We run the cleaning framework for public offices, libraries and clinics, where night crews are short-handed.
We invite designs for a commercial floor cleaning robot that sweeps, vacuums and scrubs hard floors, with its charging dock.

1. In one pass it sweeps at least 350 mm and scrubs at least 300 mm. It takes up its dirty water and leaves the floor fit to walk on within five minutes.
2. It carries 5 L of clean water, and holds at least 3 L of dirty water and 0.6 L of dry dirt.
3. It works at 0.5 m/s, for 1.5 hours on a charge.
4. It passes and turns round in aisles 600 mm wide, and goes under shelves 400 mm above the floor.
5. It climbs ramps of 1 in 20 with full tanks, and holds there if the power fails. It crosses cover strips 8 mm high.
6. Without water it weighs no more than 30 kg, so that two people can lift it.
7. It finds its own way, avoids people and furniture, and stops before stairs. Anyone can stop it from above.
8. The dock stands against a wall without fixings, within 250 mm wide, 150 mm deep and 200 mm high. It runs on 230 V and recharges the robot within two hours, unattended.
9. Cleaners empty, rinse and refill it, and change the scrubbing part, without tools.
10. It works indoors at 5 to 40 °C, with common floor detergents.
11. It complies with IEC 60335-2-72.
12. We will call off 2,000 a year. The maker builds small appliances. It has no press shop, so metal parts can't rely on dedicated press tools, and assembly is by hand at benches with ordinary tools.

## Design

The aisle and the three containers pull against each other, so I start there. A round body has no corners to catch when it turns, and 400 mm across leaves 100 mm a side in a 600 mm aisle. Everything must fit in that drum, under a 400 mm shelf. In daily work, with the waste tank emptied at each refill, the heaviest case is 27 kg of robot with 5 kg of water: 32 x 9.81 = 314 N.

**Three containers in one drum**

The floor space above the running gear is a cross-tunnel and the segment behind it. Clean water in the tunnel would need 5,000,000 / (96 x 146) = 357 mm of length, the whole tunnel, with nothing left for the dirt. So the clean tank takes the rear segment: about 28,000 mm² of plan by 187 mm gives 5.2 L. The tunnel is shared. The waste tank slides out to the left and the dust bin to the right. The waste tank holds about 249 x 94 x 146 mm = 3.4 L at its stop level, and the bin about 0.7 L below the mouth of its chimney.

Two steel bulkheads, 101.2 mm apart, form the tunnel and join the chassis to the deck. The chassis is 4.76 mm plate, which gives an M4 thread 4.76 / 0.7 = 6.8 turns without nuts. A moulded chassis would need inserts or bosses at those screws. Plate and bulkheads are laser-cut and tapped, and the bulkheads are folded, so they need no press tools. The covers and tanks have curved walls and must hold water or look clean, so at 2,000 a year they are moulded, with draft on their walls. The drum shell's core leaves downward, and four slides form its windows.

**Driving from ahead of the roller**

The dry roller wants the middle of the robot, just where the drive wheels should stand. Two 60 mm wheels straight on their motors would put 108 mm long motors through that roller. A 120 mm wheel would need 38 N x 0.06 m = 2.3 N m, and would rise to 120 mm, through the tank floors at 91.5 mm. I therefore put the motors 62 mm further forward and bring the drive back with a short toothed rubber track.

On the 1 in 20 ramp both tanks may be full: 27 + 5 + 3.4 = 35.4 kg, which needs 347 x 0.05 = 17 N. The wet roller adds about 45 x 0.6 = 27 N, and I allow 6 N for rolling. Each 0.8 N m motor gives 0.8 / 0.0178 x 25.5 / 30 = 38 N at the floor, so the pair gives 76 N against 50 N. At 0.5 m/s the sprocket turns at 227 rpm, and the motor reaches 275. Spring-applied brakes close when the power goes.

The track's wheel hangs on a steel arm that swings about the sprocket's axis, so the track's tension doesn't change with travel. A 150 N spring acts 33.4 mm above the pivot and the wheel stands 62.4 mm behind it: 150 x 33.4 / 62.4 = 80 N on each track. The arm travels 5 mm up and nearly 12 mm down. At full droop the spring has lost about half its stretch, and the wheel load falls to some 41 N. I accept that for a spring short enough to fit under the chassis. Two dowels align each motor hanger, one in a round hole and one in a slot, so small pitch errors don't block assembly.

**Dirt first, then water**

Side brushes with a 78 mm reach, 117 mm off centre, sweep 2 x (117 + 78) = 390 mm toward the dry roller. Its EPDM vanes bend 2 mm on the floor and throw dirt into a duct that a 90 W blower draws through the bin and filter. The roller's motor sits above it on a 1:1 belt, in a closed case.

The wet roller follows, so going forward the tracks run on dry floor. A belt drive at its end would cost about 20 mm of scrubbing width, so the 36 mm motor goes inside the roller's 45 mm bore, and the sponge stays 350 mm long. For taking up water, a vacuum squeegee is the usual answer, but a second 90 W fan would cut the run to 360 / 330 = 1.1 hours. Instead a stainless blade presses 2 mm into the sponge and wrings it into a gutter, and a small pump lifts the water to the waste tank. Eleven jets below the gutter wet the sponge afresh.

The head rides on two 8 mm rods in long linear bushes. A screw actuator of 100 N lifts it 12 mm. Working, it floats on a spring, 20 + 4.5 x 2 = 29 N, which with its weight makes about 45 N. The motor's 1.3 N m is 43 N at the sponge's surface. Beyond the 27 N of floor drag that leaves 16 N for the blade's friction, which must be measured.

**Power, leads and dock**

The battery is bought, 24 V and 15 Ah: 360 Wh / 240 W = 1.5 hours at the average draw that I plan for. Motors, pumps, lidar, depth camera, computer and casters are bought too. Most leads for the gear under the nose drop behind the battery through one grommeted slot, and those for the rear cross under the deck. The wet head's hoses and lead have bends that give for its lift.

The robot docks nose on. Two sprung contacts, 116 mm apart, meet nickel-plated brass plates. They push with up to 2 x 5.7 = 11.4 N, so rubber feet and two buffers against the wall hold the dock. In the robot, MOSFETs keep the plates dead off the dock.

Track modules, dry head and aprons are built at the bench. The chassis takes the running gear from below, then bulkheads, wet head, roof, battery, mast and deck. The drum drops over the finished frame, and the drawers slide in near the end. In service the three containers pull out against magnets. To change the wet roller, the dust bin comes out first, because its face covers one of the screws. Then the rear skirt pulls off, two thumb screws free an end plate, and the roller comes out sideways.

**Where it stands against the brief**

Widths are met: 390 mm swept against 350, 350 mm scrubbed against 300, though along a wall the last 25 mm isn't scrubbed and the last 5 mm isn't swept. Drying within five minutes is to be tested. Capacities are met at 5.2 L, 3.4 L and 0.7 L against 5, 3 and 0.6 L, but 0.3 L of the clean water lies below the tank's valve, which must sit lower to make all 5 L usable. If more than two thirds of the clean water comes back, the waste tank fills first. Speed is met only where the depth camera shows floor ahead: the motors reach 0.6 m/s, but elsewhere the risk of stairs holds the robot to 0.25 m/s. Run time is missed on paper: 1.5 hours holds only at an average of 240 W, but the motors' rail is planned for 11 A at work, and 11 x 24 = 264 W alone leaves 360 / 264 = 1.4 hours. The blower and rollers must be throttled, or the battery must grow, before the run is tested. Running steadily, the 150 mL/min water pump would empty 5 L in 33 minutes, so the controller runs it for 3.7 s in every 10 s. With the valve lowered, that gives 5,000 / (150 x 0.37) = 90 minutes.

The aisle is met: turning about its tracks, the robot sweeps a circle of 460 mm with its bristles. Height is met at 349 mm. For the ramp the motors' force is met by the sum above. The grip that it asks of the tracks, 50 / 160 = 0.3, is to be tested, and so are the brakes, which must each hold about 0.18 N m at the sprocket. The 8 mm strip is missed from a standstill. With the wet head raised everything hard clears it or rides over it with the tracks and casters, but the two rear casters carry an estimated 100 N when the clean tank is full. Meeting the strip square on, they need about 127 N of push. The motors could give 2 x 76 = 152 N at peak, but at a friction of 0.5 the tracks grip with only 160 x 0.5 = 80 N. With a run-up the robot brings 32 x 0.25 / 2 = 4 J against 0.8 J of lift, so that is to be tested. If the robot stops against the strip, the controller backs it off for that run-up. Should that fail, the rear casters must grow to about 85 mm, and the chassis must make room for them. Mass is met at an estimated 27 kg against 30 kg.

Navigation is to be tested. So is stopping at stairs: the nose sensor leads the caster's wheel by 54 mm, and with 80 N of grip the full robot needs 32 x 0.25 / (2 x 80) = 50 mm. That leaves almost no time to react, so the controller keeps it to 0.25 m/s wherever the depth camera doesn't show floor ahead: stopping then takes 32 x 0.0625 / (2 x 80) = 13 mm and leaves 41 mm, or 0.16 s. Work is slower there, and whether the camera sees every edge in time is to be tested. For 0.5 m/s everywhere, the nose needs a sensor that sees the edge earlier. The stop button on the lid is met; it drops the motor relay and closes the brakes.

The dock's size is met at 226 x 133 x 169 mm against 250 x 150 x 200 mm, contacts included, and it needs no fixings. Recharging takes 15 / 10 = 1.5 hours before the current tapers, so the two hours are to be tested, and so is charging unattended. The charger is bought for 230 V. Tool-free care is met, but a full waste tank stands 10 mm above its rim and must be poured out at the bung before the lid comes off. Changing the battery is a workshop job. At 40 °C the track wheel's bearing seats, bored 0.15 mm tight, loosen by only about 0.05 mm; their creep, the full temperature range, detergents and IEC 60335-2-72 are to be tested.

The 2,000 a year are met with moulds and laser-cut sheet, without press tools. The clean tank's hot-plate weld and the charge plates' welded studs aren't bench work, so those parts must come in welded. The two charge plates differ in polarity, and with like parts they or their leads could be swapped at the bench, which a label wouldn't stop. So the plus plate has an M6 stud in a 7.4 mm panel hole, and the minus plate an M4 stud in a 5.4 mm hole, which the M6 stud can't enter. The plus lead is red, with an M6 ring and a 6.3 mm push-on plug; the minus lead is black, with an M4 ring and a 4.8 mm plug. After a swap, one of each pair doesn't go on. This adds four kinds of small part and a second plug. Like the main board's other plugs, these two aren't drawn.

design.py (build123d, millimetres) builds the pieces and their assembly, and ends with product, the parts list, where each made piece names the folder of its shop programs. Its other words: bodies: what moves as one, the first standing still; joins: how the copies of a body hold; joints: a tree, each at 0 in the pose drawn; stops: copies that meet at the end of a range; couples: gears, screws, belts and cables; followers: pushed along until they touch; rolls: how it runs on the floor; springs: their two ends; cables: drawn only; order: each copy with the way it comes from, and how far; show: about six seconds of the product at work; along: threaded on before the wire is fixed; beside: lies by the product; yearly: how many are made in a year; spec: the ratings, loads, sizes and flows of such a product; drives: what moves each axis; tools: tool points with their payload. Part 1 of 4:

FILE: design.py
"""Commercial floor cleaning robot on two rubber tracks, with its charging dock. The nose points to -y."""
import math
from functools import cache

from build123d import *

# ---- Shell. Angles run from the nose toward +x; widths round the drum are lengths of arc.
RADIUS, WALL, DRUM_WALL, GAP, DRAFT = 200, 3, 3.8, 0.4, 0.5
SKIRT_Z, BROW_Z, DRUM_Z, RING_Z = 28, 285, 310, 322
FLANGE_R, REBATE, LEDGE, BOND = 177, 1.6, 5, 0.12
LID_R, LID_EDGE_Z, LID_CROWN_Z, LID_WALL, COLLAR_D, COLLAR_Z = 188.5, 329, 333.5, 2.5, 80, 336
RING_SCREW_R, RING_SCREW_Z, RING_SCREW_ANGLES = 183.5, 312, (70, 110, 160, 200, 250, 290)
LID_RIB_R, LID_RIB_ANGLES = 75, range(0, 360, 60)
LID_SCREW_R, LID_SCREW_ANGLES = 176, range(0, 360, 45)
STRIP_ANGLE, STRIP_W, STRIP_LEAN, STRIP_BLEND, STRIP_PEGS = 45.3, 31, 41, 12, (-9, 9)
CAMERA_W, CAMERA_H, CAMERA_Z, CAMERA_R, CAMERA_RIM = 202, 40, 214, 14, 10
PANEL_W, PANEL_Z0, PANEL_Z1, HUMP_Z = 368, 81, 135, 161
BEACON_W, BEACON_H, BEACON_Z = 58, 16, 142
PLATE_W, PLATE_H, PLATE_Z, PLATE_ANGLE, PLATE_T, PLATE_SEAT_R, PLATE_BACK_R = 36, 37, 109, 16.8, 1.21, 196.5, 194
LASER_ANGLE, LASER_Z = 43, 107
BUMPER_W, BUMPER_Z0, BUMPER_Z1, BUMPER_R, RIB_R, BUMPER_TRAVEL = 467, 37.5, 71.5, 201.5, 207, 4
RIB_Z, RIB_H, OVAL_ANGLE, OVAL_W, OVAL_H = (46.5, 62.5), 14, 15.2, 50, 15
BUMPER_CORNER, BUMPER_RIM = 4, 3
DOOR_Y, DOOR_W, DOOR_Z, DOOR_R = -10, 100, 253, 25
GRIP_W, GRIP_H, GRIP_Z, GRIP_FLOOR, GRIP_SCREWS, GRIP_SCREW_DROP, GRIP_SINK = 76, 37, 214, 186, (-14, 14), 8, 0.6
SLOT_W, SLOT_H, SLOT_Z, SLOT_ANGLE = 20, 60, 80, 86.3
TAIL_Y, TAIL_Z, TAIL_LOW_Y, TAIL_LOW_Z = 15, 85, 101, 15
HATCH_W, HATCH_Z0, HATCH_Z1, HATCH_R = 418, 97, 298, 20
HATCH_GRIP_Z, HATCH_GRIP_FLOOR, HATCH_SCREWS = 141, 179, [(x, z) for x in (-49, 49) for z in (125, 264)]
BUTTON_ANGLE, STOP_BUTTON_R, STOP_SEAT_Z, POWER_BUTTON_R, BUTTON_DEEP = 219, 155, 330.3, 72, 21

# ---- Frame
T_CHASSIS, T_PLATE, T_FRAME, T_LIGHT, R_PLATE, R_FRAME = 4.76, 3.04, 1.9, 1.52, 3.2, 2
FRAME_R, CHASSIS_HALF, CHASSIS_Z = 192, 182, 84
FLOOR_Z, DECK_TOP = CHASSIS_Z + T_CHASSIS, DRUM_Z - WALL
DECK_Z = DECK_TOP - T_PLATE
TUNNEL_W, BULKHEAD_HALF, TAB_W, TAB_L, TAB_HOLE = 101.2, 170, 22, 20, 13.5
FRONT_Y, REAR_Y, MAST_Y = DOOR_Y - TUNNEL_W / 2, DOOR_Y + TUNNEL_W / 2, -152
FRONT_FEET, FRONT_HEADS, REAR_FEET, REAR_HEADS, MAST_FEET, MAST_HEADS = (-150, -65, 65, 150), (-120, 120), (-140, -62, 62, 140), (-110, 0, 110), (-33, 33), (0,)
ROOF_Z, ROOF_SCREWS, ROOF_SCREW_Z = 253.5, (-140, 20, 140), 265
SLAB_Y = 53.5  # middle of the service gap behind the rear bulkhead
TRUNK_Y, PASS_Z, LOOM_Z, DROP_Y, LIDAR_PASS = -75.5, 282, 300.5, 59.5, (0, -20)  # ways of the cables
TRUNK, PASS, PASS_X, HOSE_PASS_X, MAST_PASS_Z = (88, 14, 6), (46, 20, 8), 132, 44, 262  # width, height and radius of the grommets' holes
ANGLE_AT, ANGLE_HOLES, ANGLE_DROP, TONGUE_DROP = (140, 118), ((-5.5, -14), (5.5, -14)), 12, 26
KEEPER_X, KEEPER_W, KEEPER_SCREWS = -78.7, 48, [(-68, y) for y in (-17, 17)]
EAR = 3  # thickness of the bought units' mounting feet

# ---- Tracks
PITCH, SPROCKET_TEETH, WHEEL_TEETH, TRACK_TEETH, TRACK_SPAN = 8, 14, 20, 33, 63.55
SPROCKET_R, WHEEL_R = (n * PITCH / 2 / math.pi for n in (SPROCKET_TEETH, WHEEL_TEETH))
TRACK_X, TRACK_W, CORD, TRACK_TILT = 142, 22, 1, 11
WHEEL_Y, WHEEL_Z = -24, 30
TREAD = WHEEL_Z - WHEEL_R
PIVOT_Y, PIVOT_Z = WHEEL_Y - TRACK_SPAN * math.cos(math.radians(TRACK_TILT)), WHEEL_Z + TRACK_SPAN * math.sin(math.radians(TRACK_TILT))
HANGER_X, ARM_X, ARM_T, COVER_X, COVER_T = 117.5, 121.5, 6.1, 156, 2.5  # inner faces
JOURNAL_D, JOURNAL_L, PIVOT_FLANGE, MOTOR_PCD, MOTOR_PILOT, SHAFT_END_X = 38, 8, 1.6, 28, 16, 147
ARM_PLATE, ARM_BORE, THRUST_D, THRUST_T = 6.35, 40, 46, 0.8  # the plate is faced to ARM_T, which sets the arm's end play
SWING, STOP_R, SPRING_Z, POST_Y, HORN_W, HORN_EYE = (-11, 4.5), 28, 75.5, -3, 32, 10
CORD_W, CORD_T, GEAR_FLAT, WHEEL_SEAT_D, RIM_PLAY, RIM_FLANGE = 20, 0.3, 1, 23.85, 0.2, 1.5
COVER_POSTS = ((28, -7.5), (28, 7.5))
CASTERS, CASTER_D, CASTER_TRAIL, CASTER_H, CASTER_PITCH = ((0, -146), (60, 135), (-60, 135)), 42, 16, 56, (46, 35)

# ---- Cleaning heads
BRUSH_X, BRUSH_Y, BRUSH_R, BRUSH_SLOPE, BRUSH_TURNS = 117, -121, 78, 16, (9, 45)
BRUSH_OFFSET = 7  # the gear motor stands so far ahead of its shaft
APRON_Z, APRON_POSTS, CLIFF_FRONT, CLIFF_PITCH = 28.1, ((50, -118), (100, -148)), (80, -161), 18
CLIFF_R, CLIFFS = 184, {"nose": 0, "left side": 64, "right side": -64, "left rear": 144, "right rear": -144, "tail": 180}  # on the rim, outside every wheel
DRY_Y, DRY_Z, VANE_R, VANE_ENDS, DRY_HEX = -28, 24, 26, (-100, 83), 13  # the vanes bend 2 mm on the floor
DRIVE_X, IDLE_X, CHEEK_W, DRY_SPAN, DRY_LEAN = 95, -103.5, 60, 45, 13  # inner faces of the cheeks; the belt
HOOD_Z, HOOD_HALF, HOOD_TOWERS = 13, 30, ((-50, -14), (70, 16))
THROAT_X, THROAT_Y, THROAT_L, THROAT_W = -92, DRY_Y + 9, 16, 36
WET_Y, WET_Z, WET_HALF, WET_HOOD_HALF, WET_HOOD_Z, LIFT, SCRUB = 42, 30, 175, 176, 68, 12, -4.5
CORE_D, CORE_WALL, STUB_L, STUB_HOLES, HUB_PIN_Z = 48, 1.5, 11, (-10, 10), 26
SCREW_PORTS, SPRAY_PORT, GUTTER, BARB_X, ROD_X = ((-27.5, 61), (20, 63)), (36.5, 37), (31, 41.5, 42), 166, 110  # gutter: front, rear, floor
JETS, JET_D = range(-150, 151, 30), 0.6
FLOAT_L, CLIP_T, LIFT_MOTOR_Z, LIFT_ROD_L, LINEAR_BUSH_L = 40, 0.7, 130, 70, 45
GUIDE_X, GUIDE_Y0, GUIDE_Y1, BUMPER_BOSS_Y = 74, -152, -122, -166

# ---- Tanks
TANK_WALL, TANK_DRAFT, TUB_Z0, TUB_Z1, TUB_TOP, TUB_W, TUB_END = 2, 0.6, 91.5, 233, 250, 97, 177
WASTE_END, BIN_END, SUMP_X, SUMP_Z, RUNNERS = -76.5, -79, 161, 46, (-44.5, 44.5)
WASTE_W, WASTE_RIM, WASTE_EAVES, RABBET_H, RABBET_W, RABBET_PLAY = 99.6, 230, 243, 5, 1.05, 0.1
MAGNET_Z, WASTE_MAGNET_Y, BIN_MAGNET_Y, LID_RIBS = 214, -10, 14, (-20, 20)
CLEAN_Z0, CLEAN_Z1, CLEAN_TOP, CLEAN_Y, CLEAN_HALF, RAIL_X, RAIL_SCREWS = 101, 287.5, 292, 64, 160, 70, (70, 163)
BUNG_D, WASTE_BUNG_X, CLEAN_BUNG_AT, NOZZLE_X, FAN_X, FAN_EARS = 36, 120, (118, 96), 30, -124, 33
HANDLE_Y, HANDLE_PITCH, HANDLE_T = 116, 160, 2
VALVE_AT, CLEAN_MAGNET_AT, CLEAN_GATE = (-36, 116), (36, 150), (0, 118)
BEARER_X, BEARER_Z, BEARER_H, FIN_Z = 30, 110, 20, (120, 215)

# ---- Electrics
BATTERY, BATTERY_Y, PAD_FREE, PAD_T, STRAP_Y = (190, 66, 120), -117, 5.5, 4, -121
BOARD_W, BOARD_H, BOARD_Z, BOARD_T, STANDOFF = 200, 80, 258, 1.6, 10
BOARD_HOLES = [(x, y) for x in (-95, 0, 95) for y in (-35, 35)]
SOCKETS = {  # on the main board, from its middle
    **{f"{hand} {name}": (s * x, y) for hand, s in (("left", 1), ("right", -1)) for name, x, y in (
        ("track", 16, -40), ("front cliff", 32, -40), ("barrier", 42, -40), ("sonar", 53, -40), ("brush", 63, -40), ("laser", 88, -8), ("side cliff", 88, 0), ("light", 88, 8), ("rear cliff", 85, 26), ("pump", 62, 26))},
    "dry roller": (73, -40), "waste drawer": (-72, -40), "dust drawer": (-82, -40), "wet roller": (73.5, 26), "lift": (-18, 26), "tail cliff": (-27, 26), "nose cliff": (-73, 26),
    "waste level": (16, 26), "stop": (27, 26), "power": (37, 26), "clean level": (52.5, 26),
    "blower": (-72, 8), "computer": (72, 8), "receiver": (72, -8), "battery": (-68, -8), "left plate": (-47, -12), "right plate": (-58, -22)}
PLUS_SIDE = 1  # the robot's plus plate is on its left; it faces the dock, whose plus contact is therefore on the other side
PLATE_STUDS = {PLUS_SIDE: 6, -PLUS_SIDE: 4}  # M6 and M4, so that neither the plates nor their leads can be swapped
COMPUTER_X, COMPUTER_H, LIFT_MOTOR_H, LASER_R, LASER_H, PUMPS = 105, 19, 62, 182, 39, ((-85, 215), (85, 215))
WASTE_LEVEL_AT, CLEAN_LEVEL_AT, DRAWER_SENSORS = (15, 240), (62, 125), {"waste drawer": (-63, 165), "dust drawer": (-95, 165)}
LIDAR_D, LIDAR_Z0, LIDAR_Z1, LIDAR_EAR_R = 62, 336.5, 349, 38

# ---- Dock, about the foot of its front face
DOCK_AT, DOCK_W, DOCK_D, DOCK_H, DOCK_EDGE, FOOT_H, FOOT_MORE = (-29.5, 655, 0), 204, 100, 169, 11, 10, 11
CONTACT_X, CONTACT_Z, CONTACT_W, CONTACT_H, CONTACT_OUT, CONTACT_T = 58, 108, 43, 18, 22, 0.61
SLEEVE_Y, DOCK_BOARD_Y, CONTACT_TRAVEL, DOCK_BOARD_Z, CONTACT_PAD_X = 12.5, 23, 8, 122, 24
DOCK_BOARD_HOLES, BEACON_LEDS, BEACON_LED_Z = [(x, z) for x in (-58, 58) for z in (-34, 8)], (-22, 0, 22), 146
DOCK_SCREWS, UPSTAND_Y, FOOT_SCREWS, CHARGER_AT = [(-76, 22), (76, 22)], 13, [(x, y) for x in (-62, 62) for y in (28, 80)], (-20, 57)
SOLE, RUBBER_FEET, BUFFERS, CORD_Z = 0.6, [(x, y) for x in (-95, 95) for y in (5, 98)], [(-60, 146), (60, 146)], 63.5

SIDES = (1, -1)
CUT, COMMON = Mode.SUBTRACT, Mode.INTERSECT
X, Y, Z = Vector(1, 0, 0), Vector(0, 1, 0), Vector(0, 0, 1)


# ======== Sketch planes, outlines and features
def sin(angle): return math.sin(math.radians(angle))
def cos(angle): return math.cos(math.radians(angle))
def tan(angle): return math.tan(math.radians(angle))
def at_x(x): return Plane.YZ.offset(x)
def at_y(y): return Plane.XZ.offset(-y)
def at_z(z): return Plane.XY.offset(z)
def polar(r, angle): return (r * sin(angle), -r * cos(angle))
def both(spots): return [(s * x, y) for s in SIDES for x, y in spots]
def around(centre, spots): return [(centre[0] + x, centre[1] + y) for x, y in spots]
def oblong(w, h): return [(-w / 2, -h / 2), (w / 2, -h / 2), (w / 2, h / 2), (-w / 2, h / 2)]
def square(half): return oblong(2 * half, 2 * half)
def skin_r(z): return RADIUS - (z - SKIRT_Z) * tan(DRAFT)
def arc_angle(length): return math.degrees(length / RADIUS)


def facing(angle, r):
    """Upright sketch plane that looks outward at this angle and radius."""
    return Plane((*polar(r, angle), 0), (cos(angle), sin(angle), 0), (*polar(1, angle), 0))


def outline(corners, grow=0):
    """Face within corners (x, y) or (x, y, radius), grown all round."""
    turn = sum(a[0] * b[1] - a[1] * b[0] for a, b in zip(corners, [*corners[1:], corners[0]]))
    corners = list(corners) if turn > 0 else list(corners)[::-1]
    points, bends = [Vector(c[0], c[1]) for c in corners], []
    for k, p in enumerate(points):
        u, v = (p - points[k - 1]).normalized(), (points[(k + 1) % len(points)] - p).normalized()
        hand = math.copysign(1, u.cross(v).Z)
        p = p + (u + v).cross(Z) * (grow / (1 + u.dot(v)))
        if len(corners[k]) > 2 and corners[k][2]:
            r, half = max(corners[k][2] + hand * grow, 0.5), math.acos(u.dot(v)) / 2
            bends.append([p - u * r * math.tan(half), p + (v - u).normalized() * r * (1 / math.cos(half) - 1), p + v * r * math.tan(half)])
        else:
            bends.append([p])
    edges = []
    for here, ahead in zip(bends, bends[1:] + bends[:1]):
        if len(here) == 3:
            edges.append(Edge.make_three_point_arc(*here))
        if (ahead[0] - here[-1]).length > 1e-6:
            edges.append(Edge.make_line(here[-1], ahead[0]))
    return Face(Wire(edges))


def box(x0, x1, y0, y1, r=0): return [(x0, y0, r), (x1, y0, r), (x1, y1, r), (x0, y1, r)]
def centred(w, h, r=0, x=0, y=0): return box(x - w / 2, x + w / 2, y - h / 2, y + h / 2, r)
def mirrored(half): return [*half, *((-c[0], *c[1:]) for c in half[::-1])]
def disc(d, x=0, y=0): return Face(Wire.make_circle(d / 2, Plane((x, y, 0))))
def as_face(shape): return shape if isinstance(shape, Face) else outline(shape)


def hull(r0, r1, span):
    """Belt shape round a circle at the origin and one at x = span."""
    c = (r0 - r1) / span
    s = math.sqrt(1 - c * c)
    a, b, d, e = (r0 * c, -r0 * s), (span + r1 * c, -r1 * s), (span + r1 * c, r1 * s), (r0 * c, r0 * s)
    return Face(Wire([Edge.make_line(a, b), Edge.make_three_point_arc(b, (span + r1, 0), d), Edge.make_line(d, e), Edge.make_three_point_arc(e, (-r0, 0), a)]))


def d_shape(d, flat=0.5):
    """Section of a shaft with a flat on +x."""
    x = d / 2 - flat
    y = math.sqrt(d * d / 4 - x * x)
    return Face(Wire([Edge.make_three_point_arc((x, y), (-d / 2, 0), (x, -y)), Edge.make_line((x, -y), (x, y))]))


def hexagon(flats): return [polar(flats / 2 / cos(30), a) for a in range(30, 390, 60)]


def folded(path, t, r):
    """Section of bent sheet: one face follows the path, the metal lies on its left."""
    points, right, left = [Vector(*p) for p in path], [], []
    for k, p in enumerate(points):
        u = (p - points[k - 1] if k else points[1] - p).normalized()
        v = (points[k + 1] - p).normalized() if k < len(points) - 1 else u
        q, hand = p + Z.cross(u + v) * (t / (1 + u.dot(v))), u.cross(v).Z
        inner, outer = (r, r + t) if abs(hand) > 1e-6 else (0, 0)
        right.append((p.X, p.Y, outer if hand > 0 else inner))
        left.append((q.X, q.Y, inner if hand > 0 else outer))
    return right + left[::-1]


def pad(plane, shape, depth, mode=Mode.ADD):
    """Extrudes an outline off its sketch plane."""
    extrude(plane * as_face(shape), abs(depth), dir=plane.z_dir * math.copysign(1, depth), mode=mode)


def blend(plane, first, second, depth, mode=Mode.ADD):
    """Ruled loft from an outline on the plane to another one at depth."""
    loft([plane * as_face(first), plane.offset(depth) * as_face(second)], ruled=True, mode=mode)


def drafted(plane, corners, depth, angle, grow=0, mode=Mode.ADD):
    """Extrudes an outline so that it narrows by the draft angle."""
    blend(plane, outline(corners, grow), outline(corners, grow - abs(depth) * tan(angle)), depth, mode)


def spin(section, mode=Mode.ADD, start=0, sweep=360):
    """Revolves a section (radius, z) about z."""
    revolve(Plane((0, 0, 0), (*polar(1, start), 0), (-cos(start), -sin(start), 0)) * as_face(section), Axis.Z, sweep, mode=mode)


def spun(section):
    with BuildPart() as body:
        spin(section)
    return body.part


def posts(plane, spots, d, depth, draft=0, mode=Mode.ADD):
    """Round posts off the plane; with draft they narrow on the way."""
    way, far = plane.z_dir * math.copysign(1, depth), d / 2 - abs(depth) * tan(draft)
    seats = [Plane(plane.from_local_coords((x, y, 0)), plane.x_dir, way) for x, y in spots]
    add([Solid.make_cone(d / 2, far, abs(depth), p) if draft else Solid.make_cylinder(d / 2, abs(depth), p) for p in seats], mode=mode)


def holes(plane, spots, d, depth, draft=0): posts(plane, spots, d, depth, draft, CUT)


def tapped_end(d, drill, thread, depth):
    """A blind tapped hole up the z axis, with its drill's point."""
    spin([(0, 0), (d / 2, 0), (d / 2, thread), (drill / 2, thread), (drill / 2, depth), (0, depth + drill / 2 * tan(20))], CUT)


def cone(inset, z0=0, z1=RING_Z):
    """All that lies within the drum's skin, less an inset."""
    return Solid.make_cone(skin_r(z0) - inset, skin_r(z1) - inset, z1 - z0, at_z(z0))


def skin(outer, inner, z0, z1):
    """Section of a layer of the drum between two insets."""
    return [(skin_r(z0) - inner, z0), (skin_r(z0) - outer, z0), (skin_r(z1) - outer, z1), (skin_r(z1) - inner, z1)]


def wrapped(end, angle, grow=0, middle=0, radii=(175, 215), flare=0):
    """A band round the drum to either side of middle. end: its last stretch, seen square on at that angle, from x = 0 on; flare: what it grows more at the outer radius."""
    inner, outer = (outline(end, g).intersect(outline(box(0, 300, -10, 400))).faces()[0] for g in (grow, grow + flare))
    spans = [(f.bounding_box().min.Y, f.bounding_box().max.Y) for f in (inner, outer)]
    with BuildPart() as band:
        spin([(radii[0], spans[0][0]), (radii[1], spans[1][0]), (radii[1], spans[1][1]), (radii[0], spans[0][1])], start=middle - angle, sweep=2 * angle)
        tip = Solid.make_loft([(facing(middle + angle, r) * f).outer_wire() for r, f in zip(radii, (inner, outer))], True)
        add([tip, tip.mirror(Plane((0, 0, 0), z_dir=(cos(middle), sin(middle), 0)))])
    return band.part


def window(w, z0, z1, r, grow=0, middle=0, **more):
    """A rounded window wrapped round the drum."""
    return wrapped(box(-40, r + 1, z0, z1, r), arc_angle(w / 2 - r - 1), grow, middle, **more)


def left_of(part):
    """The same piece for the other side."""
    with BuildPart() as other:
        add(part.mirror(Plane.YZ))
    return other.part


# ======== Shell
def camera_opening(grow): return window(CAMERA_W, CAMERA_Z - CAMERA_H / 2, CAMERA_Z + CAMERA_H / 2, CAMERA_R, grow)
def hatch_opening(grow): return window(HATCH_W, HATCH_Z0, HATCH_Z1, HATCH_R, grow, 180)
def door_outline(): return [(DOOR_Y - DOOR_W / 2, 10), (DOOR_Y + DOOR_W / 2, 10), (DOOR_Y + DOOR_W / 2, DOOR_Z, DOOR_R), (DOOR_Y - DOOR_W / 2, DOOR_Z, DOOR_R)]
def tail_top(y): return TAIL_Z + (y - TAIL_Y) * tan(0.6)
def tail_outline(): return [(TAIL_Y, 5), (230, 5), (230, tail_top(230)), (TAIL_Y, TAIL_Z, 14)]


def panel_opening(grow):
    """The sensor panel's outline: a band with swept ends and a hump in the middle."""
    end = 42
    hump = mirrored([(60, PANEL_Z1 - 20), (60, PANEL_Z1), (40, PANEL_Z1, 8), (35, HUMP_Z, 14)])
    with BuildPart() as shape:
        add(wrapped([(-20, PANEL_Z0), (end + 2, PANEL_Z0, 6), (end - 13, PANEL_Z1, 26), (-20, PANEL_Z1)], arc_angle(PANEL_W / 2 - end), grow))
        pad(at_y(-178), outline(hump, grow), 26)
    return shape.part


def strip_outline(left, right, blunt=0):
    """The slanted light strip, seen square on; left and right move its slanted edges, and blunt rounds its two blunt corners."""
    a, b = -(STRIP_W + STRIP_LEAN) / 2, (STRIP_W - STRIP_LEAN) / 2
    return [(a - left, BROW_Z), (b + right, BROW_Z, blunt), (b + STRIP_LEAN + right, DRUM_Z), (a + STRIP_LEAN - left, DRUM_Z, blunt)]


def brow(edge, top):
    """The dark brow over the nose, out to the light strips' inner (-1) or outer (1) edge."""
    x = (edge * STRIP_W - STRIP_LEAN) / 2
    end = x + STRIP_LEAN
    slant = [(x, BROW_Z, STRIP_BLEND), (end, DRUM_Z), (end, top)] if edge > 0 else [(x, BROW_Z), (end, DRUM_Z, STRIP_BLEND), (end + 8, DRUM_Z), (end + 8, top)]
    with BuildPart() as shape:
        spin(box(150, 215, BROW_Z, top), start=-30, sweep=60)
        for s in SIDES:
            pad(facing(s * STRIP_ANGLE, 150), [(s * u, *more) for u, *more in ((-62, BROW_Z), *slant, (-62, top))], 60)
    return shape.part


@cache
def make_drum_shell():
    with BuildPart() as drum:
        spin([(RADIUS - DRUM_WALL, SKIRT_Z), (RADIUS, SKIRT_Z), (skin_r(DRUM_Z), DRUM_Z), (FLANGE_R, DRUM_Z), (FLANGE_R, DECK_TOP), (skin_r(DECK_TOP) - DRUM_WALL, DECK_TOP)])  # top flange
        add(brow(1, RING_Z), mode=CUT)
        pad(at_x(-210), outline(door_outline(), GAP), 420, CUT)
        pad(at_x(-210), [(DOOR_Y, 5), (230, 5), (230, tail_top(230) + GAP), (DOOR_Y, tail_top(DOOR_Y) + GAP)], 420, CUT)
        add(hatch_opening(GAP), mode=CUT)
        add(window(BUMPER_W + 2 * BUMPER_TRAVEL, BUMPER_Z0, BUMPER_Z1, BUMPER_CORNER, GAP), mode=CUT)
        for opening in (camera_opening, panel_opening):  # rebates
            add(opening(-LEDGE), mode=CUT)
            add(opening(GAP) - cone(REBATE + BOND), mode=CUT)
        holes(at_z(DRUM_Z), [polar(RING_SCREW_R, a) for a in RING_SCREW_ANGLES], 3.4, -WALL)
    return drum.part


@cache
def make_top_ring():
    with BuildPart() as ring:
        spin([(skin_r(BROW_Z) - WALL, BROW_Z), (skin_r(BROW_Z), BROW_Z), (skin_r(RING_Z), RING_Z, 3), (165, RING_Z), (165, RING_Z - 2.5), (skin_r(RING_Z - 2.5) - WALL, RING_Z - 2.5)], start=180)
        add(cone(-5, BROW_Z - 1, DRUM_Z) - brow(-1, RING_Z), mode=CUT)
        fixing, lid = [polar(RING_SCREW_R, a) for a in RING_SCREW_ANGLES], [polar(LID_SCREW_R, a) for a in LID_SCREW_ANGLES]
        posts(at_z(RING_Z - 1), fixing, 11, DRUM_Z - RING_Z + 1, 1)  # bosses
        holes(at_z(RING_Z), fixing, 7, RING_SCREW_Z - RING_Z, 1)
        holes(at_z(RING_SCREW_Z), fixing, 3.4, DRUM_Z - RING_SCREW_Z)
        posts(at_z(RING_Z - 1), lid, 6.6, -9, 1)
        holes(at_z(RING_Z), lid, 2.4, -10, 0.6)
    return ring.part


def lid_section(inset):
    return [(0, RING_Z - inset), (LID_R - inset, RING_Z - inset), (LID_R - 0.3 - inset, LID_EDGE_Z - inset, max(2.5 - inset, 0.8)), (110, LID_CROWN_Z - inset, 900), (0, LID_CROWN_Z - inset)]


def button_seats():
    """Flat seats of the stop button and the power button, which stand proud of the lid and under the lidar's beam: place and height."""
    return ((polar(STOP_BUTTON_R, BUTTON_ANGLE), STOP_SEAT_Z), (polar(POWER_BUTTON_R, BUTTON_ANGLE), LID_CROWN_Z))


@cache
def make_lid():
    fixing = [polar(LID_SCREW_R, a) for a in LID_SCREW_ANGLES]
    with BuildPart() as lid:
        add(spun(lid_section(0)) - spun(lid_section(LID_WALL)))
        spin([(0, LID_CROWN_Z - 1), (COLLAR_D / 2, LID_CROWN_Z - 1), (COLLAR_D / 2, COLLAR_Z, 1), (0, COLLAR_Z)])
        spin([(0, RING_Z), (COLLAR_D / 2 - 2, RING_Z), (COLLAR_D / 2 - 2.3, COLLAR_Z - LID_WALL), (0, COLLAR_Z - LID_WALL)], CUT)
        holes(at_z(RING_Z), [(0, 0)], LIDAR_D + 3.5, 20)
        for angle in LID_RIB_ANGLES:  # ribs that take a load on the lid to the deck
            drafted(at_z(LID_CROWN_Z - 2).rotated((0, 0, angle)), centred(1.5, 16, 0, 0, LID_RIB_R), DECK_TOP + 0.3 - LID_CROWN_Z + 2, DRAFT)
        posts(at_z(RING_Z), fixing, 9.6, 6.5, -1)
        holes(at_z(RING_Z + 2.5), fixing, 6.2, 10, -1)
        holes(at_z(RING_Z), fixing, 3.2, 3)
        posts(at_z(STOP_SEAT_Z - LID_WALL), [button_seats()[0][0]], 25, 2, -2)
        holes(at_z(STOP_SEAT_Z), [button_seats()[0][0]], 24, 3, -45)
        for at, z in button_seats():
            holes(at_z(z), [at], 16.2, -LID_WALL)
    return lid.part


STRIP_Z, STRIP_SEAT_R = (BROW_Z + DRUM_Z) / 2, 189


@cache
def make_left_light_strip():
    with BuildPart() as strip:
        pad(facing(0, 180), strip_outline(-0.1, -0.1, STRIP_BLEND), 25)
        add(cone(0), mode=COMMON)
        add(cone(WALL + 0.05), mode=CUT)
        flange = Solid.extrude(facing(0, 180) * outline(strip_outline(9, 7 - STRIP_W)), Y * -25)
        add((flange & cone(WALL + 0.05)) - cone(WALL + 1.5))  # bonding flange
        pegs = [(x, STRIP_Z) for x in STRIP_PEGS]
        posts(facing(0, STRIP_SEAT_R), pegs, 4.6, 6.5, -1)
        holes(facing(0, STRIP_SEAT_R), pegs, 1.7, 6)
    return strip.part


@cache
def make_right_light_strip():
    return left_of(make_left_light_strip())


def camera_bevel():
    """The slope from the orange frame's rim down to its window."""
    h = CAMERA_H / 2 - CAMERA_RIM
    return window(CAMERA_W - 2 * CAMERA_RIM - 5, CAMERA_Z - h, CAMERA_Z + h, 4, -1.8, radii=(193.5, 200), flare=11.7)


CAMERA_DEPTH = 4.2


@cache
def make_camera_frame():
    with BuildPart() as frame:
        add((camera_opening(0) & cone(0)) - cone(REBATE))
        add((camera_opening(-LEDGE - 0.3) & cone(REBATE)) - cone(CAMERA_DEPTH))
        add(camera_bevel(), mode=CUT)
    return frame.part


@cache
def make_camera_window():
    with BuildPart() as pane:
        add((camera_opening(-LEDGE - 1) & cone(CAMERA_DEPTH)) - cone(CAMERA_DEPTH + 1.5))
    return pane.part


def panel_recesses():
    """Bevelled seats of the two charge plates, and the two trapezoid laser windows."""
    with BuildPart() as tools:
        for s in SIDES:
            seat = centred(PLATE_W, PLATE_H, 5, 0, PLATE_Z)
            blend(facing(s * PLATE_ANGLE, PLATE_SEAT_R), outline(seat, 0.2), outline(seat, 5), 4)
            eye = [(-s * 8.5, LASER_Z - 18.5, 1.5), (s * 8.5, LASER_Z - 11.5, 1.5), (s * 8.5, LASER_Z + 11.5, 1.5), (-s * 8.5, LASER_Z + 18.5, 1.5)]
            blend(facing(s * LASER_ANGLE, 195.5), outline(eye, -0.7), outline(eye, 4.3), 5)
    return tools.part


@cache
def make_sensor_panel():
    with BuildPart() as panel:
        add((panel_opening(0) & cone(0)) - cone(REBATE))
        add((panel_opening(-LEDGE - 0.3) & cone(REBATE)) - cone(WALL))
        for s in SIDES:  # pads behind the plates
            seat = centred(PLATE_W, PLATE_H, 5, 0, PLATE_Z)
            blend(facing(s * PLATE_ANGLE, PLATE_BACK_R), outline(seat, -0.5), outline(seat, 1.5), 3)
        add(panel_recesses(), mode=CUT)
        pad(at_y(-185), centred(BEACON_W, BEACON_H, 3.5, 0, BEACON_Z), 20, CUT)
        for s, d in PLATE_STUDS.items():
            holes(at_y(-178), [(s * (PLATE_BACK_R + 1.2) * sin(PLATE_ANGLE), PLATE_Z)], d + 1.4, 14)
    return panel.part


@cache
def make_beacon_window():
    shape = centred(BEACON_W, BEACON_H, 3.5, 0, BEACON_Z)
    with BuildPart() as pane:
        pad(at_y(-185), outline(shape, -0.1), 20)
        add(cone(0.3), mode=COMMON)
        add(cone(WALL + BOND), mode=CUT)
        add((Solid.extrude(at_y(-185) * outline(shape, 2.5), Y * -20) & cone(WALL + BOND)) - cone(WALL + 1.2))  # bonding flange
    return pane.part


@cache
def make_laser_window():
    with BuildPart() as pane:
        spin(skin(WALL, WALL + 1.5, LASER_Z - 20, LASER_Z + 20), start=-3.4, sweep=6.8)
    return pane.part


@cache
def make_charge_plate():
    with BuildPart() as plate:
        pad(Plane.XY, centred(PLATE_W, PLATE_H, 5), PLATE_T)
    return plate.part


BUMPER_WALL, SONAR_R, PIN_SHANK, RIB_ANGLE = 2.5, 197, 8, arc_angle(BUMPER_W / 2 - BUMPER_RIM)


def bumper_rib(z, inset, x0, x1):
    """A rounded rib of the bumper between x0 and x1, or with an inset the groove behind it."""
    back, h = BUMPER_R - BUMPER_WALL + (-1 if inset > 2 else 1), RIB_H / 2 - inset
    foot, crest = BUMPER_R - 0.2 - 0.4 * inset, RIB_R - inset
    section = Face(Wire([*Wire.make_polygon([(foot, z + h), (back, z + h + 0.1), (back, z - h - 0.1), (foot, z - h)], close=False).edges(), Edge.make_three_point_arc((foot, z - h), (crest, z), (foot, z + h))]))
    with BuildPart() as rib:
        spin(section, start=-RIB_ANGLE, sweep=2 * RIB_ANGLE)
        pad(Plane.XY, [(x1 + 0.5, -60), (x1 - 2.5, -220), (x0 + 2.5, -220), (x0 - 0.5, -60)], 100, COMMON)
    return rib.part


def bumper_ovals():
    with BuildPart() as tools:
        for s in SIDES:
            drafted(at_y(-206), centred(OVAL_W * cos(OVAL_ANGLE) + 0.6, OVAL_H + 0.6, OVAL_H / 2, s * RADIUS * sin(OVAL_ANGLE), RIB_Z[0]), -26, 1)
    return tools.part


@cache
def make_bumper():
    end = BUMPER_R * sin(RIB_ANGLE) - 0.5  # the ribs run out into a flat rim
    ribs = ((RIB_Z[1], -end, end), (RIB_Z[0], 86, end), (RIB_Z[0], -end, -86))
    with BuildPart() as bumper:
        spin(box(BUMPER_R - BUMPER_WALL, BUMPER_R, BUMPER_Z0, BUMPER_Z1))
        add(window(BUMPER_W, BUMPER_Z0, BUMPER_Z1, BUMPER_CORNER, 0), mode=COMMON)
        add([bumper_rib(z, 0, x0, x1) for z, x0, x1 in ribs])
        for z, x0, x1 in ribs:
            add(bumper_rib(z, BUMPER_WALL, x0 + 3, x1 - 3), mode=CUT)
        pad(at_x(-210), [(-210, BUMPER_Z0 - 0.4), (-70, BUMPER_Z0 + 1.1), (-70, BUMPER_Z1 - 1.1), (-210, BUMPER_Z1 + 0.4)], 420, COMMON)  # draft on the edges
        for s in SIDES:  # seats of the ultrasonic sensors
            seat = centred(OVAL_W, OVAL_H, OVAL_H / 2 - 0.5, 0, RIB_Z[0])
            blend(facing(s * OVAL_ANGLE, SONAR_R), outline(seat, 0.9), outline(seat, 1.4), 1.6)
            add((Solid.extrude(facing(s * OVAL_ANGLE, SONAR_R + 1.6) * outline(seat, 1.4), facing(s * OVAL_ANGLE, 0).z_dir * 3) & Solid.make_cylinder(BUMPER_R - 1, 100)))
        add(bumper_ovals(), mode=CUT)
        pins = both([(GUIDE_X, RIB_Z[1])])  # bosses of the guide pins
        for x, z in pins:
            add(Solid.make_cone(4.4, 4.7, 30, Plane((x, BUMPER_BOSS_Y, z), z_dir=-Y)) & (Solid.make_cylinder(BUMPER_R - 1, 100) + bumper_rib(z, 1, -100, 100)))
        holes(at_y(BUMPER_BOSS_Y), pins, 4.95, PIN_SHANK)
        holes(at_y(BUMPER_BOSS_Y - PIN_SHANK), pins, 4.8, 16.5, 0.6)
    return bumper.part


def grip(angle, x, top, deep, grow=0):
    """The scooped hand grip of a tank's face, with its floor at the radius deep; grown, it is the cup behind it."""
    mouth, floor = centred(GRIP_W + 1, GRIP_H + 2, 6, x, top - GRIP_H / 2 - 1), centred(GRIP_W - 10, 18, 5, x, top - 9.7)
    with BuildPart() as scoop:
        blend(facing(angle, deep - grow), outline(floor, grow * 0.8), outline(mouth, grow * 1.1), RADIUS - deep + grow)
    return scoop.part


def add_grip(angle, x, top, deep):
    add(grip(angle, x, top, deep, 2.5) & cone(1))
    add(grip(angle, x, top, deep), mode=CUT)
    hook = Solid.make_loft([(facing(angle, deep + out) * outline(box(x - half, x + half, top - 2, top + 5))).outer_wire() for out, half in ((-3, 27), (27, 26.5))], True) & cone(WALL)
    add(hook - Solid.extrude(facing(angle, deep) * outline(box(x - 28, x + 28, top - 3, top - 0.7)), facing(angle, 0).z_dir * -4), mode=CUT)  # the roof is open, so that the fingers hook behind the face


def grip_screws(x): return [(x + u, GRIP_Z - GRIP_SCREW_DROP) for u in GRIP_SCREWS]


def slot_outline(): return centred(SLOT_W, SLOT_H, 5, 0, SLOT_Z)


@cache
def make_left_face():
    bearing = at_x(TUB_END - (TUB_Z1 - BEARER_Z - BEARER_H / 2) * tan(TANK_DRAFT))
    with BuildPart() as face:
        spin(skin(0, WALL, SKIRT_Z, DOOR_Z), start=60, sweep=60)
        pad(at_x(150), outline(door_outline(), -GAP), 60, COMMON)
        pad(at_x(150), outline(tail_outline(), GAP), 60, CUT)
        add_grip(90, DOOR_Y, GRIP_Z, GRIP_FLOOR)
        holes(at_x(GRIP_FLOOR), grip_screws(DOOR_Y), 6.2, -GRIP_SINK)
        holes(at_x(GRIP_FLOOR), grip_screws(DOOR_Y), 3.2, -3)
        for s in SIDES:
            with BuildPart(mode=Mode.PRIVATE) as ribs:
                drafted(bearing, centred(1.4, BEARER_H, 0, DOOR_Y + s * BEARER_X, BEARER_Z), 25, -DRAFT)  # bears on the tub when that is carried by the grip
                edge = DOOR_Y + s * (DOOR_W / 2 - GAP - 0.1)
                for z in FIN_Z:  # fins lead the face into its opening
                    root = math.sqrt((skin_r(z) - WALL + 0.2) ** 2 - edge ** 2)
                    blend(at_x(root - 10), centred(2, 1.2, 0, edge - s * 4.5, z), centred(9, 1.6, 0, edge - s * 4.5, z), 10)
                    drafted(at_x(root), centred(9, 1.6, 0, edge - s * 4.5, z), 4, -DRAFT)
            add(ribs.part & cone(1))
        pad(facing(SLOT_ANGLE, 190), slot_outline(), 15, CUT)
    return face.part


@cache
def make_right_face():
    return left_of(make_left_face())


@cache
def make_level_window():
    with BuildPart() as pane:
        pad(at_y(-185), outline(slot_outline(), -0.1), 20)
        add(cone(0.3), mode=COMMON)
        add(cone(WALL + BOND), mode=CUT)
        add((Solid.extrude(at_y(-185) * outline(slot_outline(), 3), Y * -20) & cone(WALL + BOND)) - cone(WALL + 1.2))  # bonding flange
    return pane.part


@cache
def make_rear_face():
    seat = facing(180, GRIP_FLOOR - GRIP_SINK)
    with BuildPart() as face:
        add((hatch_opening(-GAP) & cone(0)) - cone(WALL))
        add_grip(180, 0, HATCH_GRIP_Z, HATCH_GRIP_FLOOR)  # low, so that the full tank slides and doesn't tip
        for x, z in HATCH_SCREWS:  # screw wells
            add(Solid.make_cone(5.2, 5.5, 15, Plane((x, GRIP_FLOOR - 2.5, z), z_dir=Y)) & cone(1))
        holes(seat, HATCH_SCREWS, 6.2, 15, -1)
        holes(seat, HATCH_SCREWS, 3.2, -3)
    return face.part


def skirt_magnets(): return both([(ANGLE_AT[0], CHASSIS_Z - ANGLE_DROP)])


@cache
def make_rear_skirt():
    """It pulls off by hand: two tongues carry it, and two magnets hold it."""
    web = at_y(ANGLE_AT[1])
    with BuildPart() as skirt:
        spin(skin(0, WALL, 10, CHASSIS_Z + 10), start=90, sweep=180)
        pad(at_x(-210), outline([(TAIL_Y, SKIRT_Z - GAP), (TAIL_LOW_Y, TAIL_LOW_Z, 60), (230, TAIL_LOW_Z - 1.4), *tail_outline()[2:]], -GAP), 420, COMMON)
        for x, z in skirt_magnets():
            with BuildPart(mode=Mode.PRIVATE) as holders:
                posts(web, [(x, z)], 13.4, -32, -DRAFT)
                tongue = centred(1.8, 8, 0, x, CHASSIS_Z - TONGUE_DROP)
                drafted(web.offset(T_FRAME), tongue, -32, -DRAFT)
                blend(web.offset(T_FRAME), tongue, centred(1, 4, 0, x, CHASSIS_Z - TONGUE_DROP), 4)
            add(holders.part & cone(1))
        holes(web, skirt_magnets(), 10.05, -3)
        add([Solid.make_cone(4.6, 4, 32, Plane((x, ANGLE_AT[1], z), z_dir=Y)) & cone(WALL) for x, z in skirt_magnets()], mode=CUT)
    return skirt.part


# ======== Frame
def caster_screws(): return [p for at in CASTERS for p in around(at, oblong(*CASTER_PITCH))]
def hanger_screws(): return both([(HANGER_X - 12, PIVOT_Y + y) for y in (-22, 22)])
def hanger_dowels(): return both([(HANGER_X - 12, PIVOT_Y + y) for y in (-12, 12)])
def cheek_screws(): return [(x, DRY_Y + y) for x in (DRIVE_X + CHEEK_HOLE, IDLE_X - CHEEK_HOLE) for y in CHEEK_SCREWS]
def guide_screws(): return both([(GUIDE_X + x, (GUIDE_Y0 + GUIDE_Y1) / 2) for x in (-7, 7)])
def spring_posts(): return both([(ARM_X + ARM_T + POST_EYE, POST_Y)])
def tower_screws(): return around((0, DRY_Y), HOOD_TOWERS)
def rail_screws(): return both([(RAIL_X, y) for y in RAIL_SCREWS])
def strap_screws(): return both([(BATTERY[0] / 2 + 11.5, STRAP_Y)])
def bush_screws(): return both(around((ROD_X, SLAB_Y), BUSH_EARS))
def front_cliff_screws(): return around(CLIFF_FRONT, CLIFF_HOLES)
def spots_of(places, local): return [tuple((p * Pos(*s)).position)[:2] for p in places for s in local]
def cliff_places(): return [Location((*polar(CLIFF_R, a), CHASSIS_Z - CLIFF_H), (0, 0, a)) for a in CLIFFS.values()]
def angle_places(): return [Pos(x, y, CHASSIS_Z) for x, y in both([ANGLE_AT])]
def angle_screws(): return spots_of(angle_places(), ANGLE_HOLES)
def laser_places(): return [Location((*polar(LASER_R, s * LASER_ANGLE), FLOOR_Z), (0, 0, s * LASER_ANGLE)) for s in SIDES]
def tab_spots(front, rear, mast): return [(x, FRONT_Y - TAB_HOLE) for x in front] + [(x, REAR_Y + TAB_HOLE) for x in rear] + [(x, MAST_Y - TAB_HOLE) for x in mast]
def foot_screws(): return tab_spots(FRONT_FEET, REAR_FEET, MAST_FEET)
def head_screws(): return tab_spots(FRONT_HEADS, REAR_HEADS, MAST_HEADS)
def lidar_screws(): return [polar(LIDAR_EAR_R, a) for a in (60, 180, 300)]
def drawer_screws(): return [p for at in DRAWER_SENSORS.values() for p in around(at, DRAWER_EARS)]


LASER_EARS, LIFT_EARS, PUMP_EARS, SOCKET_EARS = [(-14, 0), (14, 0)], [(-15, -20), (15, 20)], [(-19, 0), (19, 0)], [(-15, 0), (15, 0)]
CAMERA_EARS, RECEIVER_EARS, COMPUTER_EARS = [(-30, -18), (30, 18), (30, -18), (-30, 18)], [(-25, 0), (25, 0)], [(x, y) for x in (-52, 52) for y in (-30, 30)]
LEVEL_EARS, CHARGER_EARS, BARRIER_HOLES = [(-16, 0), (16, 0)], [(x, z) for x in (-40, 40) for z in (-34, 34)], [(-9, RIB_Z[1]), (9, RIB_Z[1])]
BUSH_EARS, BUSH_SEAT, WASTE_LEVEL_EARS, DRAWER_EARS = [(-12, 0), (12, 0)], 1.9, [(-20, 0), (20, 0)], [(-11, 0), (11, 0)]
CLIFF_HOLES, CLIFF_H, CHEEK_HOLE, CHEEK_SCREWS = [(s * CLIFF_PITCH / 2, 0) for s in SIDES], 8, 10.5, (-16, 16)
LIFT_MOTOR_AT, POST_EYE, DOWEL_HOLES = (0, LIFT_MOTOR_Z + LIFT_MOTOR_H / 2), CHASSIS_Z - SPRING_Z, (2.98, 3.03)  # reamed for a 3 m6 pin: pressed, slipping
DOWEL_SLOT_L = 4  # the hanger's second dowel has room along the line of the two


@cache
def make_chassis():
    top = at_z(FLOOR_Z)
    with BuildPart() as plate:
        pad(at_z(CHASSIS_Z), disc(2 * FRAME_R), T_CHASSIS)
        pad(at_z(CHASSIS_Z), centred(2 * CHASSIS_HALF, 500), T_CHASSIS, COMMON)
        pad(top, box(SUMP_X - 3, 220, -31, 5, 3), -T_CHASSIS, CUT)  # way of the waste tank's sump
        pad(top, centred(THROAT_L + 5.5, THROAT_W + 5.5, 4, THROAT_X, THROAT_Y), -T_CHASSIS, CUT)
        pad(top, centred(*TRUNK, 0, TRUNK_Y), -T_CHASSIS, CUT)  # cable trunk
        pad(top, box(172, 220, 34, 52, 4), -T_CHASSIS, CUT)  # way of the wet roller's lead
        pad(top, centred(24, 20, 3, 1, SLAB_Y), -T_CHASSIS, CUT)  # way of the lift's stirrup
        for s in SIDES:  # ways of the wet head's hoses
            pad(top, centred(60, 30, 6, s * (BARB_X + 22), 84), -T_CHASSIS, CUT)
        for x in (-45, 0, 45):  # the blower's air leaves here
            pad(top, centred(12, 22, 5, x, 96), -T_CHASSIS, CUT)
        holes(top, both([(ROD_X, SLAB_Y)]), 10, -T_CHASSIS)
        holes(top, spots_of(cliff_places(), [(0, 0)]), 6.5, -T_CHASSIS)
        holes(top, cheek_screws() + both(APRON_POSTS), 4.5, -T_CHASSIS)
        holes(top, tower_screws() + spots_of(cliff_places(), CLIFF_HOLES), 3.4, -T_CHASSIS)
        holes(top, hanger_dowels(), DOWEL_HOLES[0], -T_CHASSIS)
        holes(top, foot_screws() + strap_screws() + caster_screws() + hanger_screws() + spring_posts() + guide_screws(), 4, -T_CHASSIS)  # M4
        holes(top, angle_screws() + bush_screws() + rail_screws() + spots_of(laser_places(), LASER_EARS), 3, -T_CHASSIS)  # M3
    return plate.part

def add_upright(y, way, half, feet, heads):
    """A web from chassis to deck with tabs at both ends. y: its back; way: where the tabs point."""
    path = [(y + way * TAB_L, FLOOR_Z), (y, FLOOR_Z), (y, DECK_Z), (y + way * TAB_L, DECK_Z)]
    pad(at_x(-half), folded(path[::-way], T_PLATE, R_PLATE), 2 * half)
    relief = R_PLATE + T_PLATE + 1
    for tabs, z0, z1 in ((feet, FLOOR_Z - 1, FLOOR_Z + relief), (heads, DECK_Z - relief, DECK_Z + 1)):
        ends = [-half - 5, *(x + s * TAB_W / 2 for x in tabs for s in (-1, 1)), half + 5]
        for x0, x1 in zip(ends[::2], ends[1::2]):
            pad(at_y(y + 30), box(x0, x1, z0, z1, 0.8), 60, CUT)
    holes(at_z(FLOOR_Z), [(x, y + way * TAB_HOLE) for x in feet], 4.5, T_PLATE)
    holes(at_z(DECK_Z), [(x, y + way * TAB_HOLE) for x in heads], 3, -T_PLATE)  # M3


def board_posts(): return around((0, BOARD_Z), BOARD_HOLES)
def roof_screws(): return [(x, ROOF_SCREW_Z) for x in ROOF_SCREWS]


@cache
def make_front_bulkhead():
    web = at_y(FRONT_Y)
    with BuildPart() as wall:
        add_upright(FRONT_Y, -1, BULKHEAD_HALF, FRONT_FEET, FRONT_HEADS)
        holes(web, board_posts(), 4.2, T_PLATE)
        holes(web, DRAWER_SENSORS.values(), 8, T_PLATE)
        holes(web, drawer_screws(), 3, T_PLATE)  # M3
        holes(web, roof_screws(), 3.4, T_PLATE)
        for s in SIDES:  # cable windows
            pad(web, centred(*PASS, s * PASS_X, PASS_Z), T_PLATE, CUT)
    return wall.part


def rear_bulkhead_screws():
    units = (*((at, PUMP_EARS) for at in PUMPS), (VALVE_AT, SOCKET_EARS), (CLEAN_LEVEL_AT, LEVEL_EARS), (WASTE_LEVEL_AT, WASTE_LEVEL_EARS))
    return [p for at, ears in units for p in around(at, ears)]


def lift_motor_screws(): return around(LIFT_MOTOR_AT, [(-x, z) for x, z in LIFT_EARS])


@cache
def make_rear_bulkhead():
    web = at_y(REAR_Y)
    with BuildPart() as wall:
        add_upright(REAR_Y, 1, BULKHEAD_HALF, REAR_FEET, REAR_HEADS)
        holes(web, roof_screws(), 3.4, -T_PLATE)
        holes(web, rear_bulkhead_screws() + lift_motor_screws(), 3, -T_PLATE)  # M3
        pad(web, centred(28, 26, 5, *WASTE_LEVEL_AT), -T_PLATE, CUT)  # the level sensor looks through it at the waste tub
        for x in (-PASS_X, -HOSE_PASS_X, HOSE_PASS_X, PASS_X):  # windows for the waste hose, the wet roller's lead and the air
            pad(web, centred(*PASS, x, PASS_Z), -T_PLATE, CUT)
    return wall.part


def fan_screws(): return around((FAN_X, DOOR_Y), square(FAN_EARS))
def computer_screws(): return around((COMPUTER_X, DOOR_Y), COMPUTER_EARS)


@cache
def make_roof():
    top, rim = at_z(ROOF_Z), ROOF_Z + 18
    with BuildPart() as roof:
        pad(at_x(-165), folded([(FRONT_Y, rim), (FRONT_Y, ROOF_Z), (REAR_Y, ROOF_Z), (REAR_Y, rim)], T_LIGHT, R_FRAME), 330)
        for x, length in ((-12, 31), (0, 41), (12, 31)):  # the blower's inlet, too narrow for a finger
            pad(top, centred(9, length, 4, FAN_X + x, DOOR_Y), T_LIGHT, CUT)
        holes(top, [(NOZZLE_X, DOOR_Y)], 8.4, T_LIGHT)
        holes(top, KEEPER_SCREWS, 3.4, T_LIGHT)
        holes(top, fan_screws() + computer_screws(), 4.2, T_LIGHT)  # for M3 clinch nuts
        holes(at_y(REAR_Y), roof_screws(), 4.2, TUNNEL_W)
    return roof.part


def mast_screws(): return around((0, CAMERA_Z), CAMERA_EARS) + around((0, BEACON_Z), RECEIVER_EARS)


@cache
def make_mast():
    with BuildPart() as mast:
        add_upright(MAST_Y, -1, 48, MAST_FEET, MAST_HEADS)
        holes(at_y(MAST_Y), mast_screws(), 3, T_PLATE)  # M3
        pad(at_y(MAST_Y), centred(*PASS, 0, MAST_PASS_Z), T_PLATE, CUT)  # cable window
    return mast.part


@cache
def make_deck():
    top = at_z(DECK_TOP)
    with BuildPart() as deck:
        pad(top, disc(2 * FRAME_R), -T_PLATE)
        pad(top, mirrored([(210, 210), (210, -100), (120, -100, 20), (40, -173, 10)]), -T_PLATE, COMMON)
        holes(top, head_screws(), 3.4, -T_PLATE)
        holes(top, [polar(RING_SCREW_R, a) for a in RING_SCREW_ANGLES] + lidar_screws(), 3, -T_PLATE)  # M3
        pad(top, mirrored([(100, -79, 6), (100, -97, 6), (42, -148, 6)]), -T_PLATE, CUT)  # with the lid off, a hand reaches the fuses, the battery's plug and the sockets
        holes(top, [LIDAR_PASS], 12, -T_PLATE)
    return deck.part


@cache
def make_keeper():
    """It hangs from the roof between the two side drawers, whose magnets meet it at the height of their grips."""
    with BuildPart() as keeper:
        pad(at_y(KEEPER_W / 2), folded([(KEEPER_X + 17, ROOF_Z), (KEEPER_X, ROOF_Z), (KEEPER_X, MAGNET_Z - 8)], T_FRAME, R_FRAME), KEEPER_W)
        holes(at_z(ROOF_Z), KEEPER_SCREWS, 3, -T_FRAME)  # M3
    return keeper.part


@cache
def make_angle():
    with BuildPart() as angle:
        pad(at_x(-11), folded([(0, -TONGUE_DROP - 8), (0, 0), (-22, 0)], T_FRAME, R_FRAME), 22)
        holes(Plane.XY, ANGLE_HOLES, 3.4, -T_FRAME)
        pad(at_y(0), centred(2.4, 8.5, 0.5, 0, -TONGUE_DROP), T_FRAME, CUT)  # for the skirt's tongue
    return angle.part


@cache
def make_battery_strap():
    x, top = BATTERY[0] / 2 + 0.5, PAD_T + BATTERY[2]
    with BuildPart() as strap:
        pad(at_y(10), folded([(-x - 17, 0), (-x, 0), (-x, top), (x, top), (x, 0), (x + 17, 0)], T_LIGHT, R_FRAME), 20)
        back = BATTERY_Y + BATTERY[1] / 2 + 0.3 - STRAP_Y
        pad(at_x(-20), folded([(0, top), (back, top), (back, top - 16)], T_LIGHT, R_FRAME), 40)  # lug behind the battery
        holes(Plane.XY, [(x, 0) for x, y in strap_screws()], 4.5, T_LIGHT)
    return strap.part


@cache
def make_battery_pad():
    with BuildPart() as mat:
        pad(Plane.XY, centred(BATTERY[0], BATTERY[1], 4), PAD_FREE)  # the strap squeezes it
        holes(Plane.XY, around((0, -BATTERY_Y), both(APRON_POSTS[:1])), 9, PAD_FREE)
    return mat.part


@cache
def make_caster_block():
    h, corners = CHASSIS_Z - CASTER_H, oblong(*CASTER_PITCH)
    with BuildPart() as block:
        drafted(Plane.XY, centred(CASTER_PITCH[0] + 2, CASTER_PITCH[1] + 2, 1), h, DRAFT)
        posts(Plane.XY, corners, 11, h, DRAFT)
        drafted(Plane.XY, mirrored([(16.5, -16, 2), (21.5, -11, 2), (21.5, 11, 2), (16.5, 16, 2)]), h - 2.5, DRAFT, mode=CUT)
        holes(Plane.XY, corners, 5.1, h, DRAFT)
    return block.part


RAIL_H, RAIL_BASE, RAIL_GROOVE, RAIL_MOUTH = CLEAN_Z0 - FLOOR_Z, 2.5, 2, 13  # half widths of the groove and its mouth
RAIL_Y0, RAIL_FLARE_Y, RAIL_Y1 = 76, 134, 170


@cache
def make_tank_rail():
    """Two fences for a keel of the clean tank; at the hatch they flare and ramp down, to catch it."""
    fence = [(RAIL_GROOVE, RAIL_Y0), (RAIL_GROOVE + 2, RAIL_Y0), (RAIL_GROOVE + 2, RAIL_FLARE_Y - 0.3), (RAIL_MOUTH + 2.1, RAIL_Y1), (RAIL_MOUTH, RAIL_Y1), (RAIL_GROOVE, RAIL_FLARE_Y)]
    with BuildPart() as rail:
        pad(Plane.XY, mirrored([(5, RAIL_SCREWS[0] - 5, 3), (5, RAIL_FLARE_Y), (RAIL_MOUTH + 3.3, RAIL_Y1 + 0.5, 1)]), RAIL_BASE)
        for s in SIDES:
            drafted(at_z(RAIL_H), [(s * x, y) for x, y in fence], RAIL_BASE - RAIL_H, -DRAFT)
        pad(at_x(-20), [(RAIL_Y1 - 8, RAIL_H), (RAIL_Y1 + 1, RAIL_H - 3.6), (RAIL_Y1 + 1, RAIL_H)], 40, CUT)
        holes(Plane.XY, [(0, y) for y in RAIL_SCREWS], 3.2, RAIL_BASE)
    return rail.part


@cache
def make_apron():
    with BuildPart() as apron:
        pad(Plane.XY, disc(2 * FRAME_R + 4), T_FRAME)
        pad(Plane.XY, box(42, 170, -200, PIVOT_Y - 26, 4), T_FRAME, COMMON)
        holes(Plane.XY, APRON_POSTS, 4.5, T_FRAME)
        holes(Plane.XY, [(BRUSH_X, BRUSH_Y), CLIFF_FRONT], 8.2, T_FRAME)
        holes(Plane.XY, brush_motor_screws() + front_cliff_screws(), 3.4, T_FRAME)
    return apron.part


def brush_motor_screws(): return [(BRUSH_X + x, BRUSH_Y - y) for x, y in BRUSH_MOTOR_HOLES]


@cache
def make_bumper_guide():
    low = RIB_Z[1] - 9
    with BuildPart() as guide:
        pad(at_x(-14), folded([(GUIDE_Y1, low), (GUIDE_Y1, CHASSIS_Z), (GUIDE_Y0, CHASSIS_Z), (GUIDE_Y0, low)], T_PLATE, R_PLATE), 28)
        holes(at_y(GUIDE_Y0), [(0, RIB_Z[1])], 5.3, -T_PLATE)
        pad(at_y(GUIDE_Y1), centred(6.3, 5.3, 2.5, 0, RIB_Z[1]), T_PLATE, CUT)  # lets the bumper cock when one side is struck
        holes(at_y(GUIDE_Y1), BARRIER_HOLES, 3, T_PLATE)  # M3
        holes(at_z(CHASSIS_Z), [(x - GUIDE_X, y) for x, y in guide_screws()[:2]], 4.5, -T_PLATE)
    return guide.part


PIN_SHOULDER, PIN_GROOVE = GUIDE_Y0 - BUMPER_TRAVEL - BUMPER_BOSS_Y, GUIDE_Y0 + T_PLATE - BUMPER_BOSS_Y
PIN_END = GUIDE_Y1 + 3 - BUMPER_BOSS_Y
PIN_R, PIN_COLLAR_R, PIN_GROOVE_R, PIN_GROOVE_W, PIN_CENTRE = 2.5, 3.25, 2, 0.8, 1.5  # groove for a DIN 6799 clip


@cache
def make_bumper_pin():
    groove = PIN_GROOVE + PIN_GROOVE_W
    with BuildPart() as pin:
        spin([(0, -PIN_SHANK), (PIN_R - 0.4, -PIN_SHANK), (PIN_R, 0.4 - PIN_SHANK), (PIN_R, 0), (PIN_COLLAR_R, 0), (PIN_COLLAR_R, PIN_SHOULDER), (PIN_R, PIN_SHOULDER), (PIN_R, PIN_END - 0.4), (PIN_R - 0.4, PIN_END), (PIN_CENTRE * tan(30), PIN_END), (0, PIN_END - PIN_CENTRE)])  # the shank is knurled
        spin(box(PIN_GROOVE_R, PIN_COLLAR_R, PIN_GROOVE, groove), CUT)
    return pin.part


# ======== Track modules. Round pieces lie about z; x runs from the sprocket to the wheel.
def motor_screws(): return [polar(MOTOR_PCD / 2, a) for a in (45, 135, 225, 315)]


@cache
def make_track_hanger():
    top, web = CHASSIS_Z - PIVOT_Z, at_x(HANGER_X)
    with BuildPart() as hanger:
        pad(at_y(27), folded([(HANGER_X + T_PLATE, -30), (HANGER_X + T_PLATE, top), (HANGER_X - 20, top)], T_PLATE, R_PLATE), 54)
        pad(at_x(90), mirrored([(22, -22, 22), (22, 12, 4), (27, 20, 4), (27, 60)]), 40, COMMON)
        holes(web, [(0, 0)], MOTOR_PILOT + 0.3, T_PLATE)
        holes(web, motor_screws(), 3.4, T_PLATE)
        holes(web, [(0, STOP_R)], 5.1, T_PLATE)
        holes(at_z(top), around((0, -PIVOT_Y), hanger_screws()[:2]), 4.5, -T_PLATE)
        in_hole, in_slot = around((0, -PIVOT_Y), hanger_dowels()[:2])  # the dowels set the track's toe
        holes(at_z(top), [in_hole], DOWEL_HOLES[1], -T_PLATE)
        with BuildSketch(at_z(top)), Locations(in_slot):
            SlotOverall(DOWEL_SLOT_L, DOWEL_HOLES[1], rotation=90)
        extrude(amount=-T_PLATE, mode=CUT)
    return hanger.part
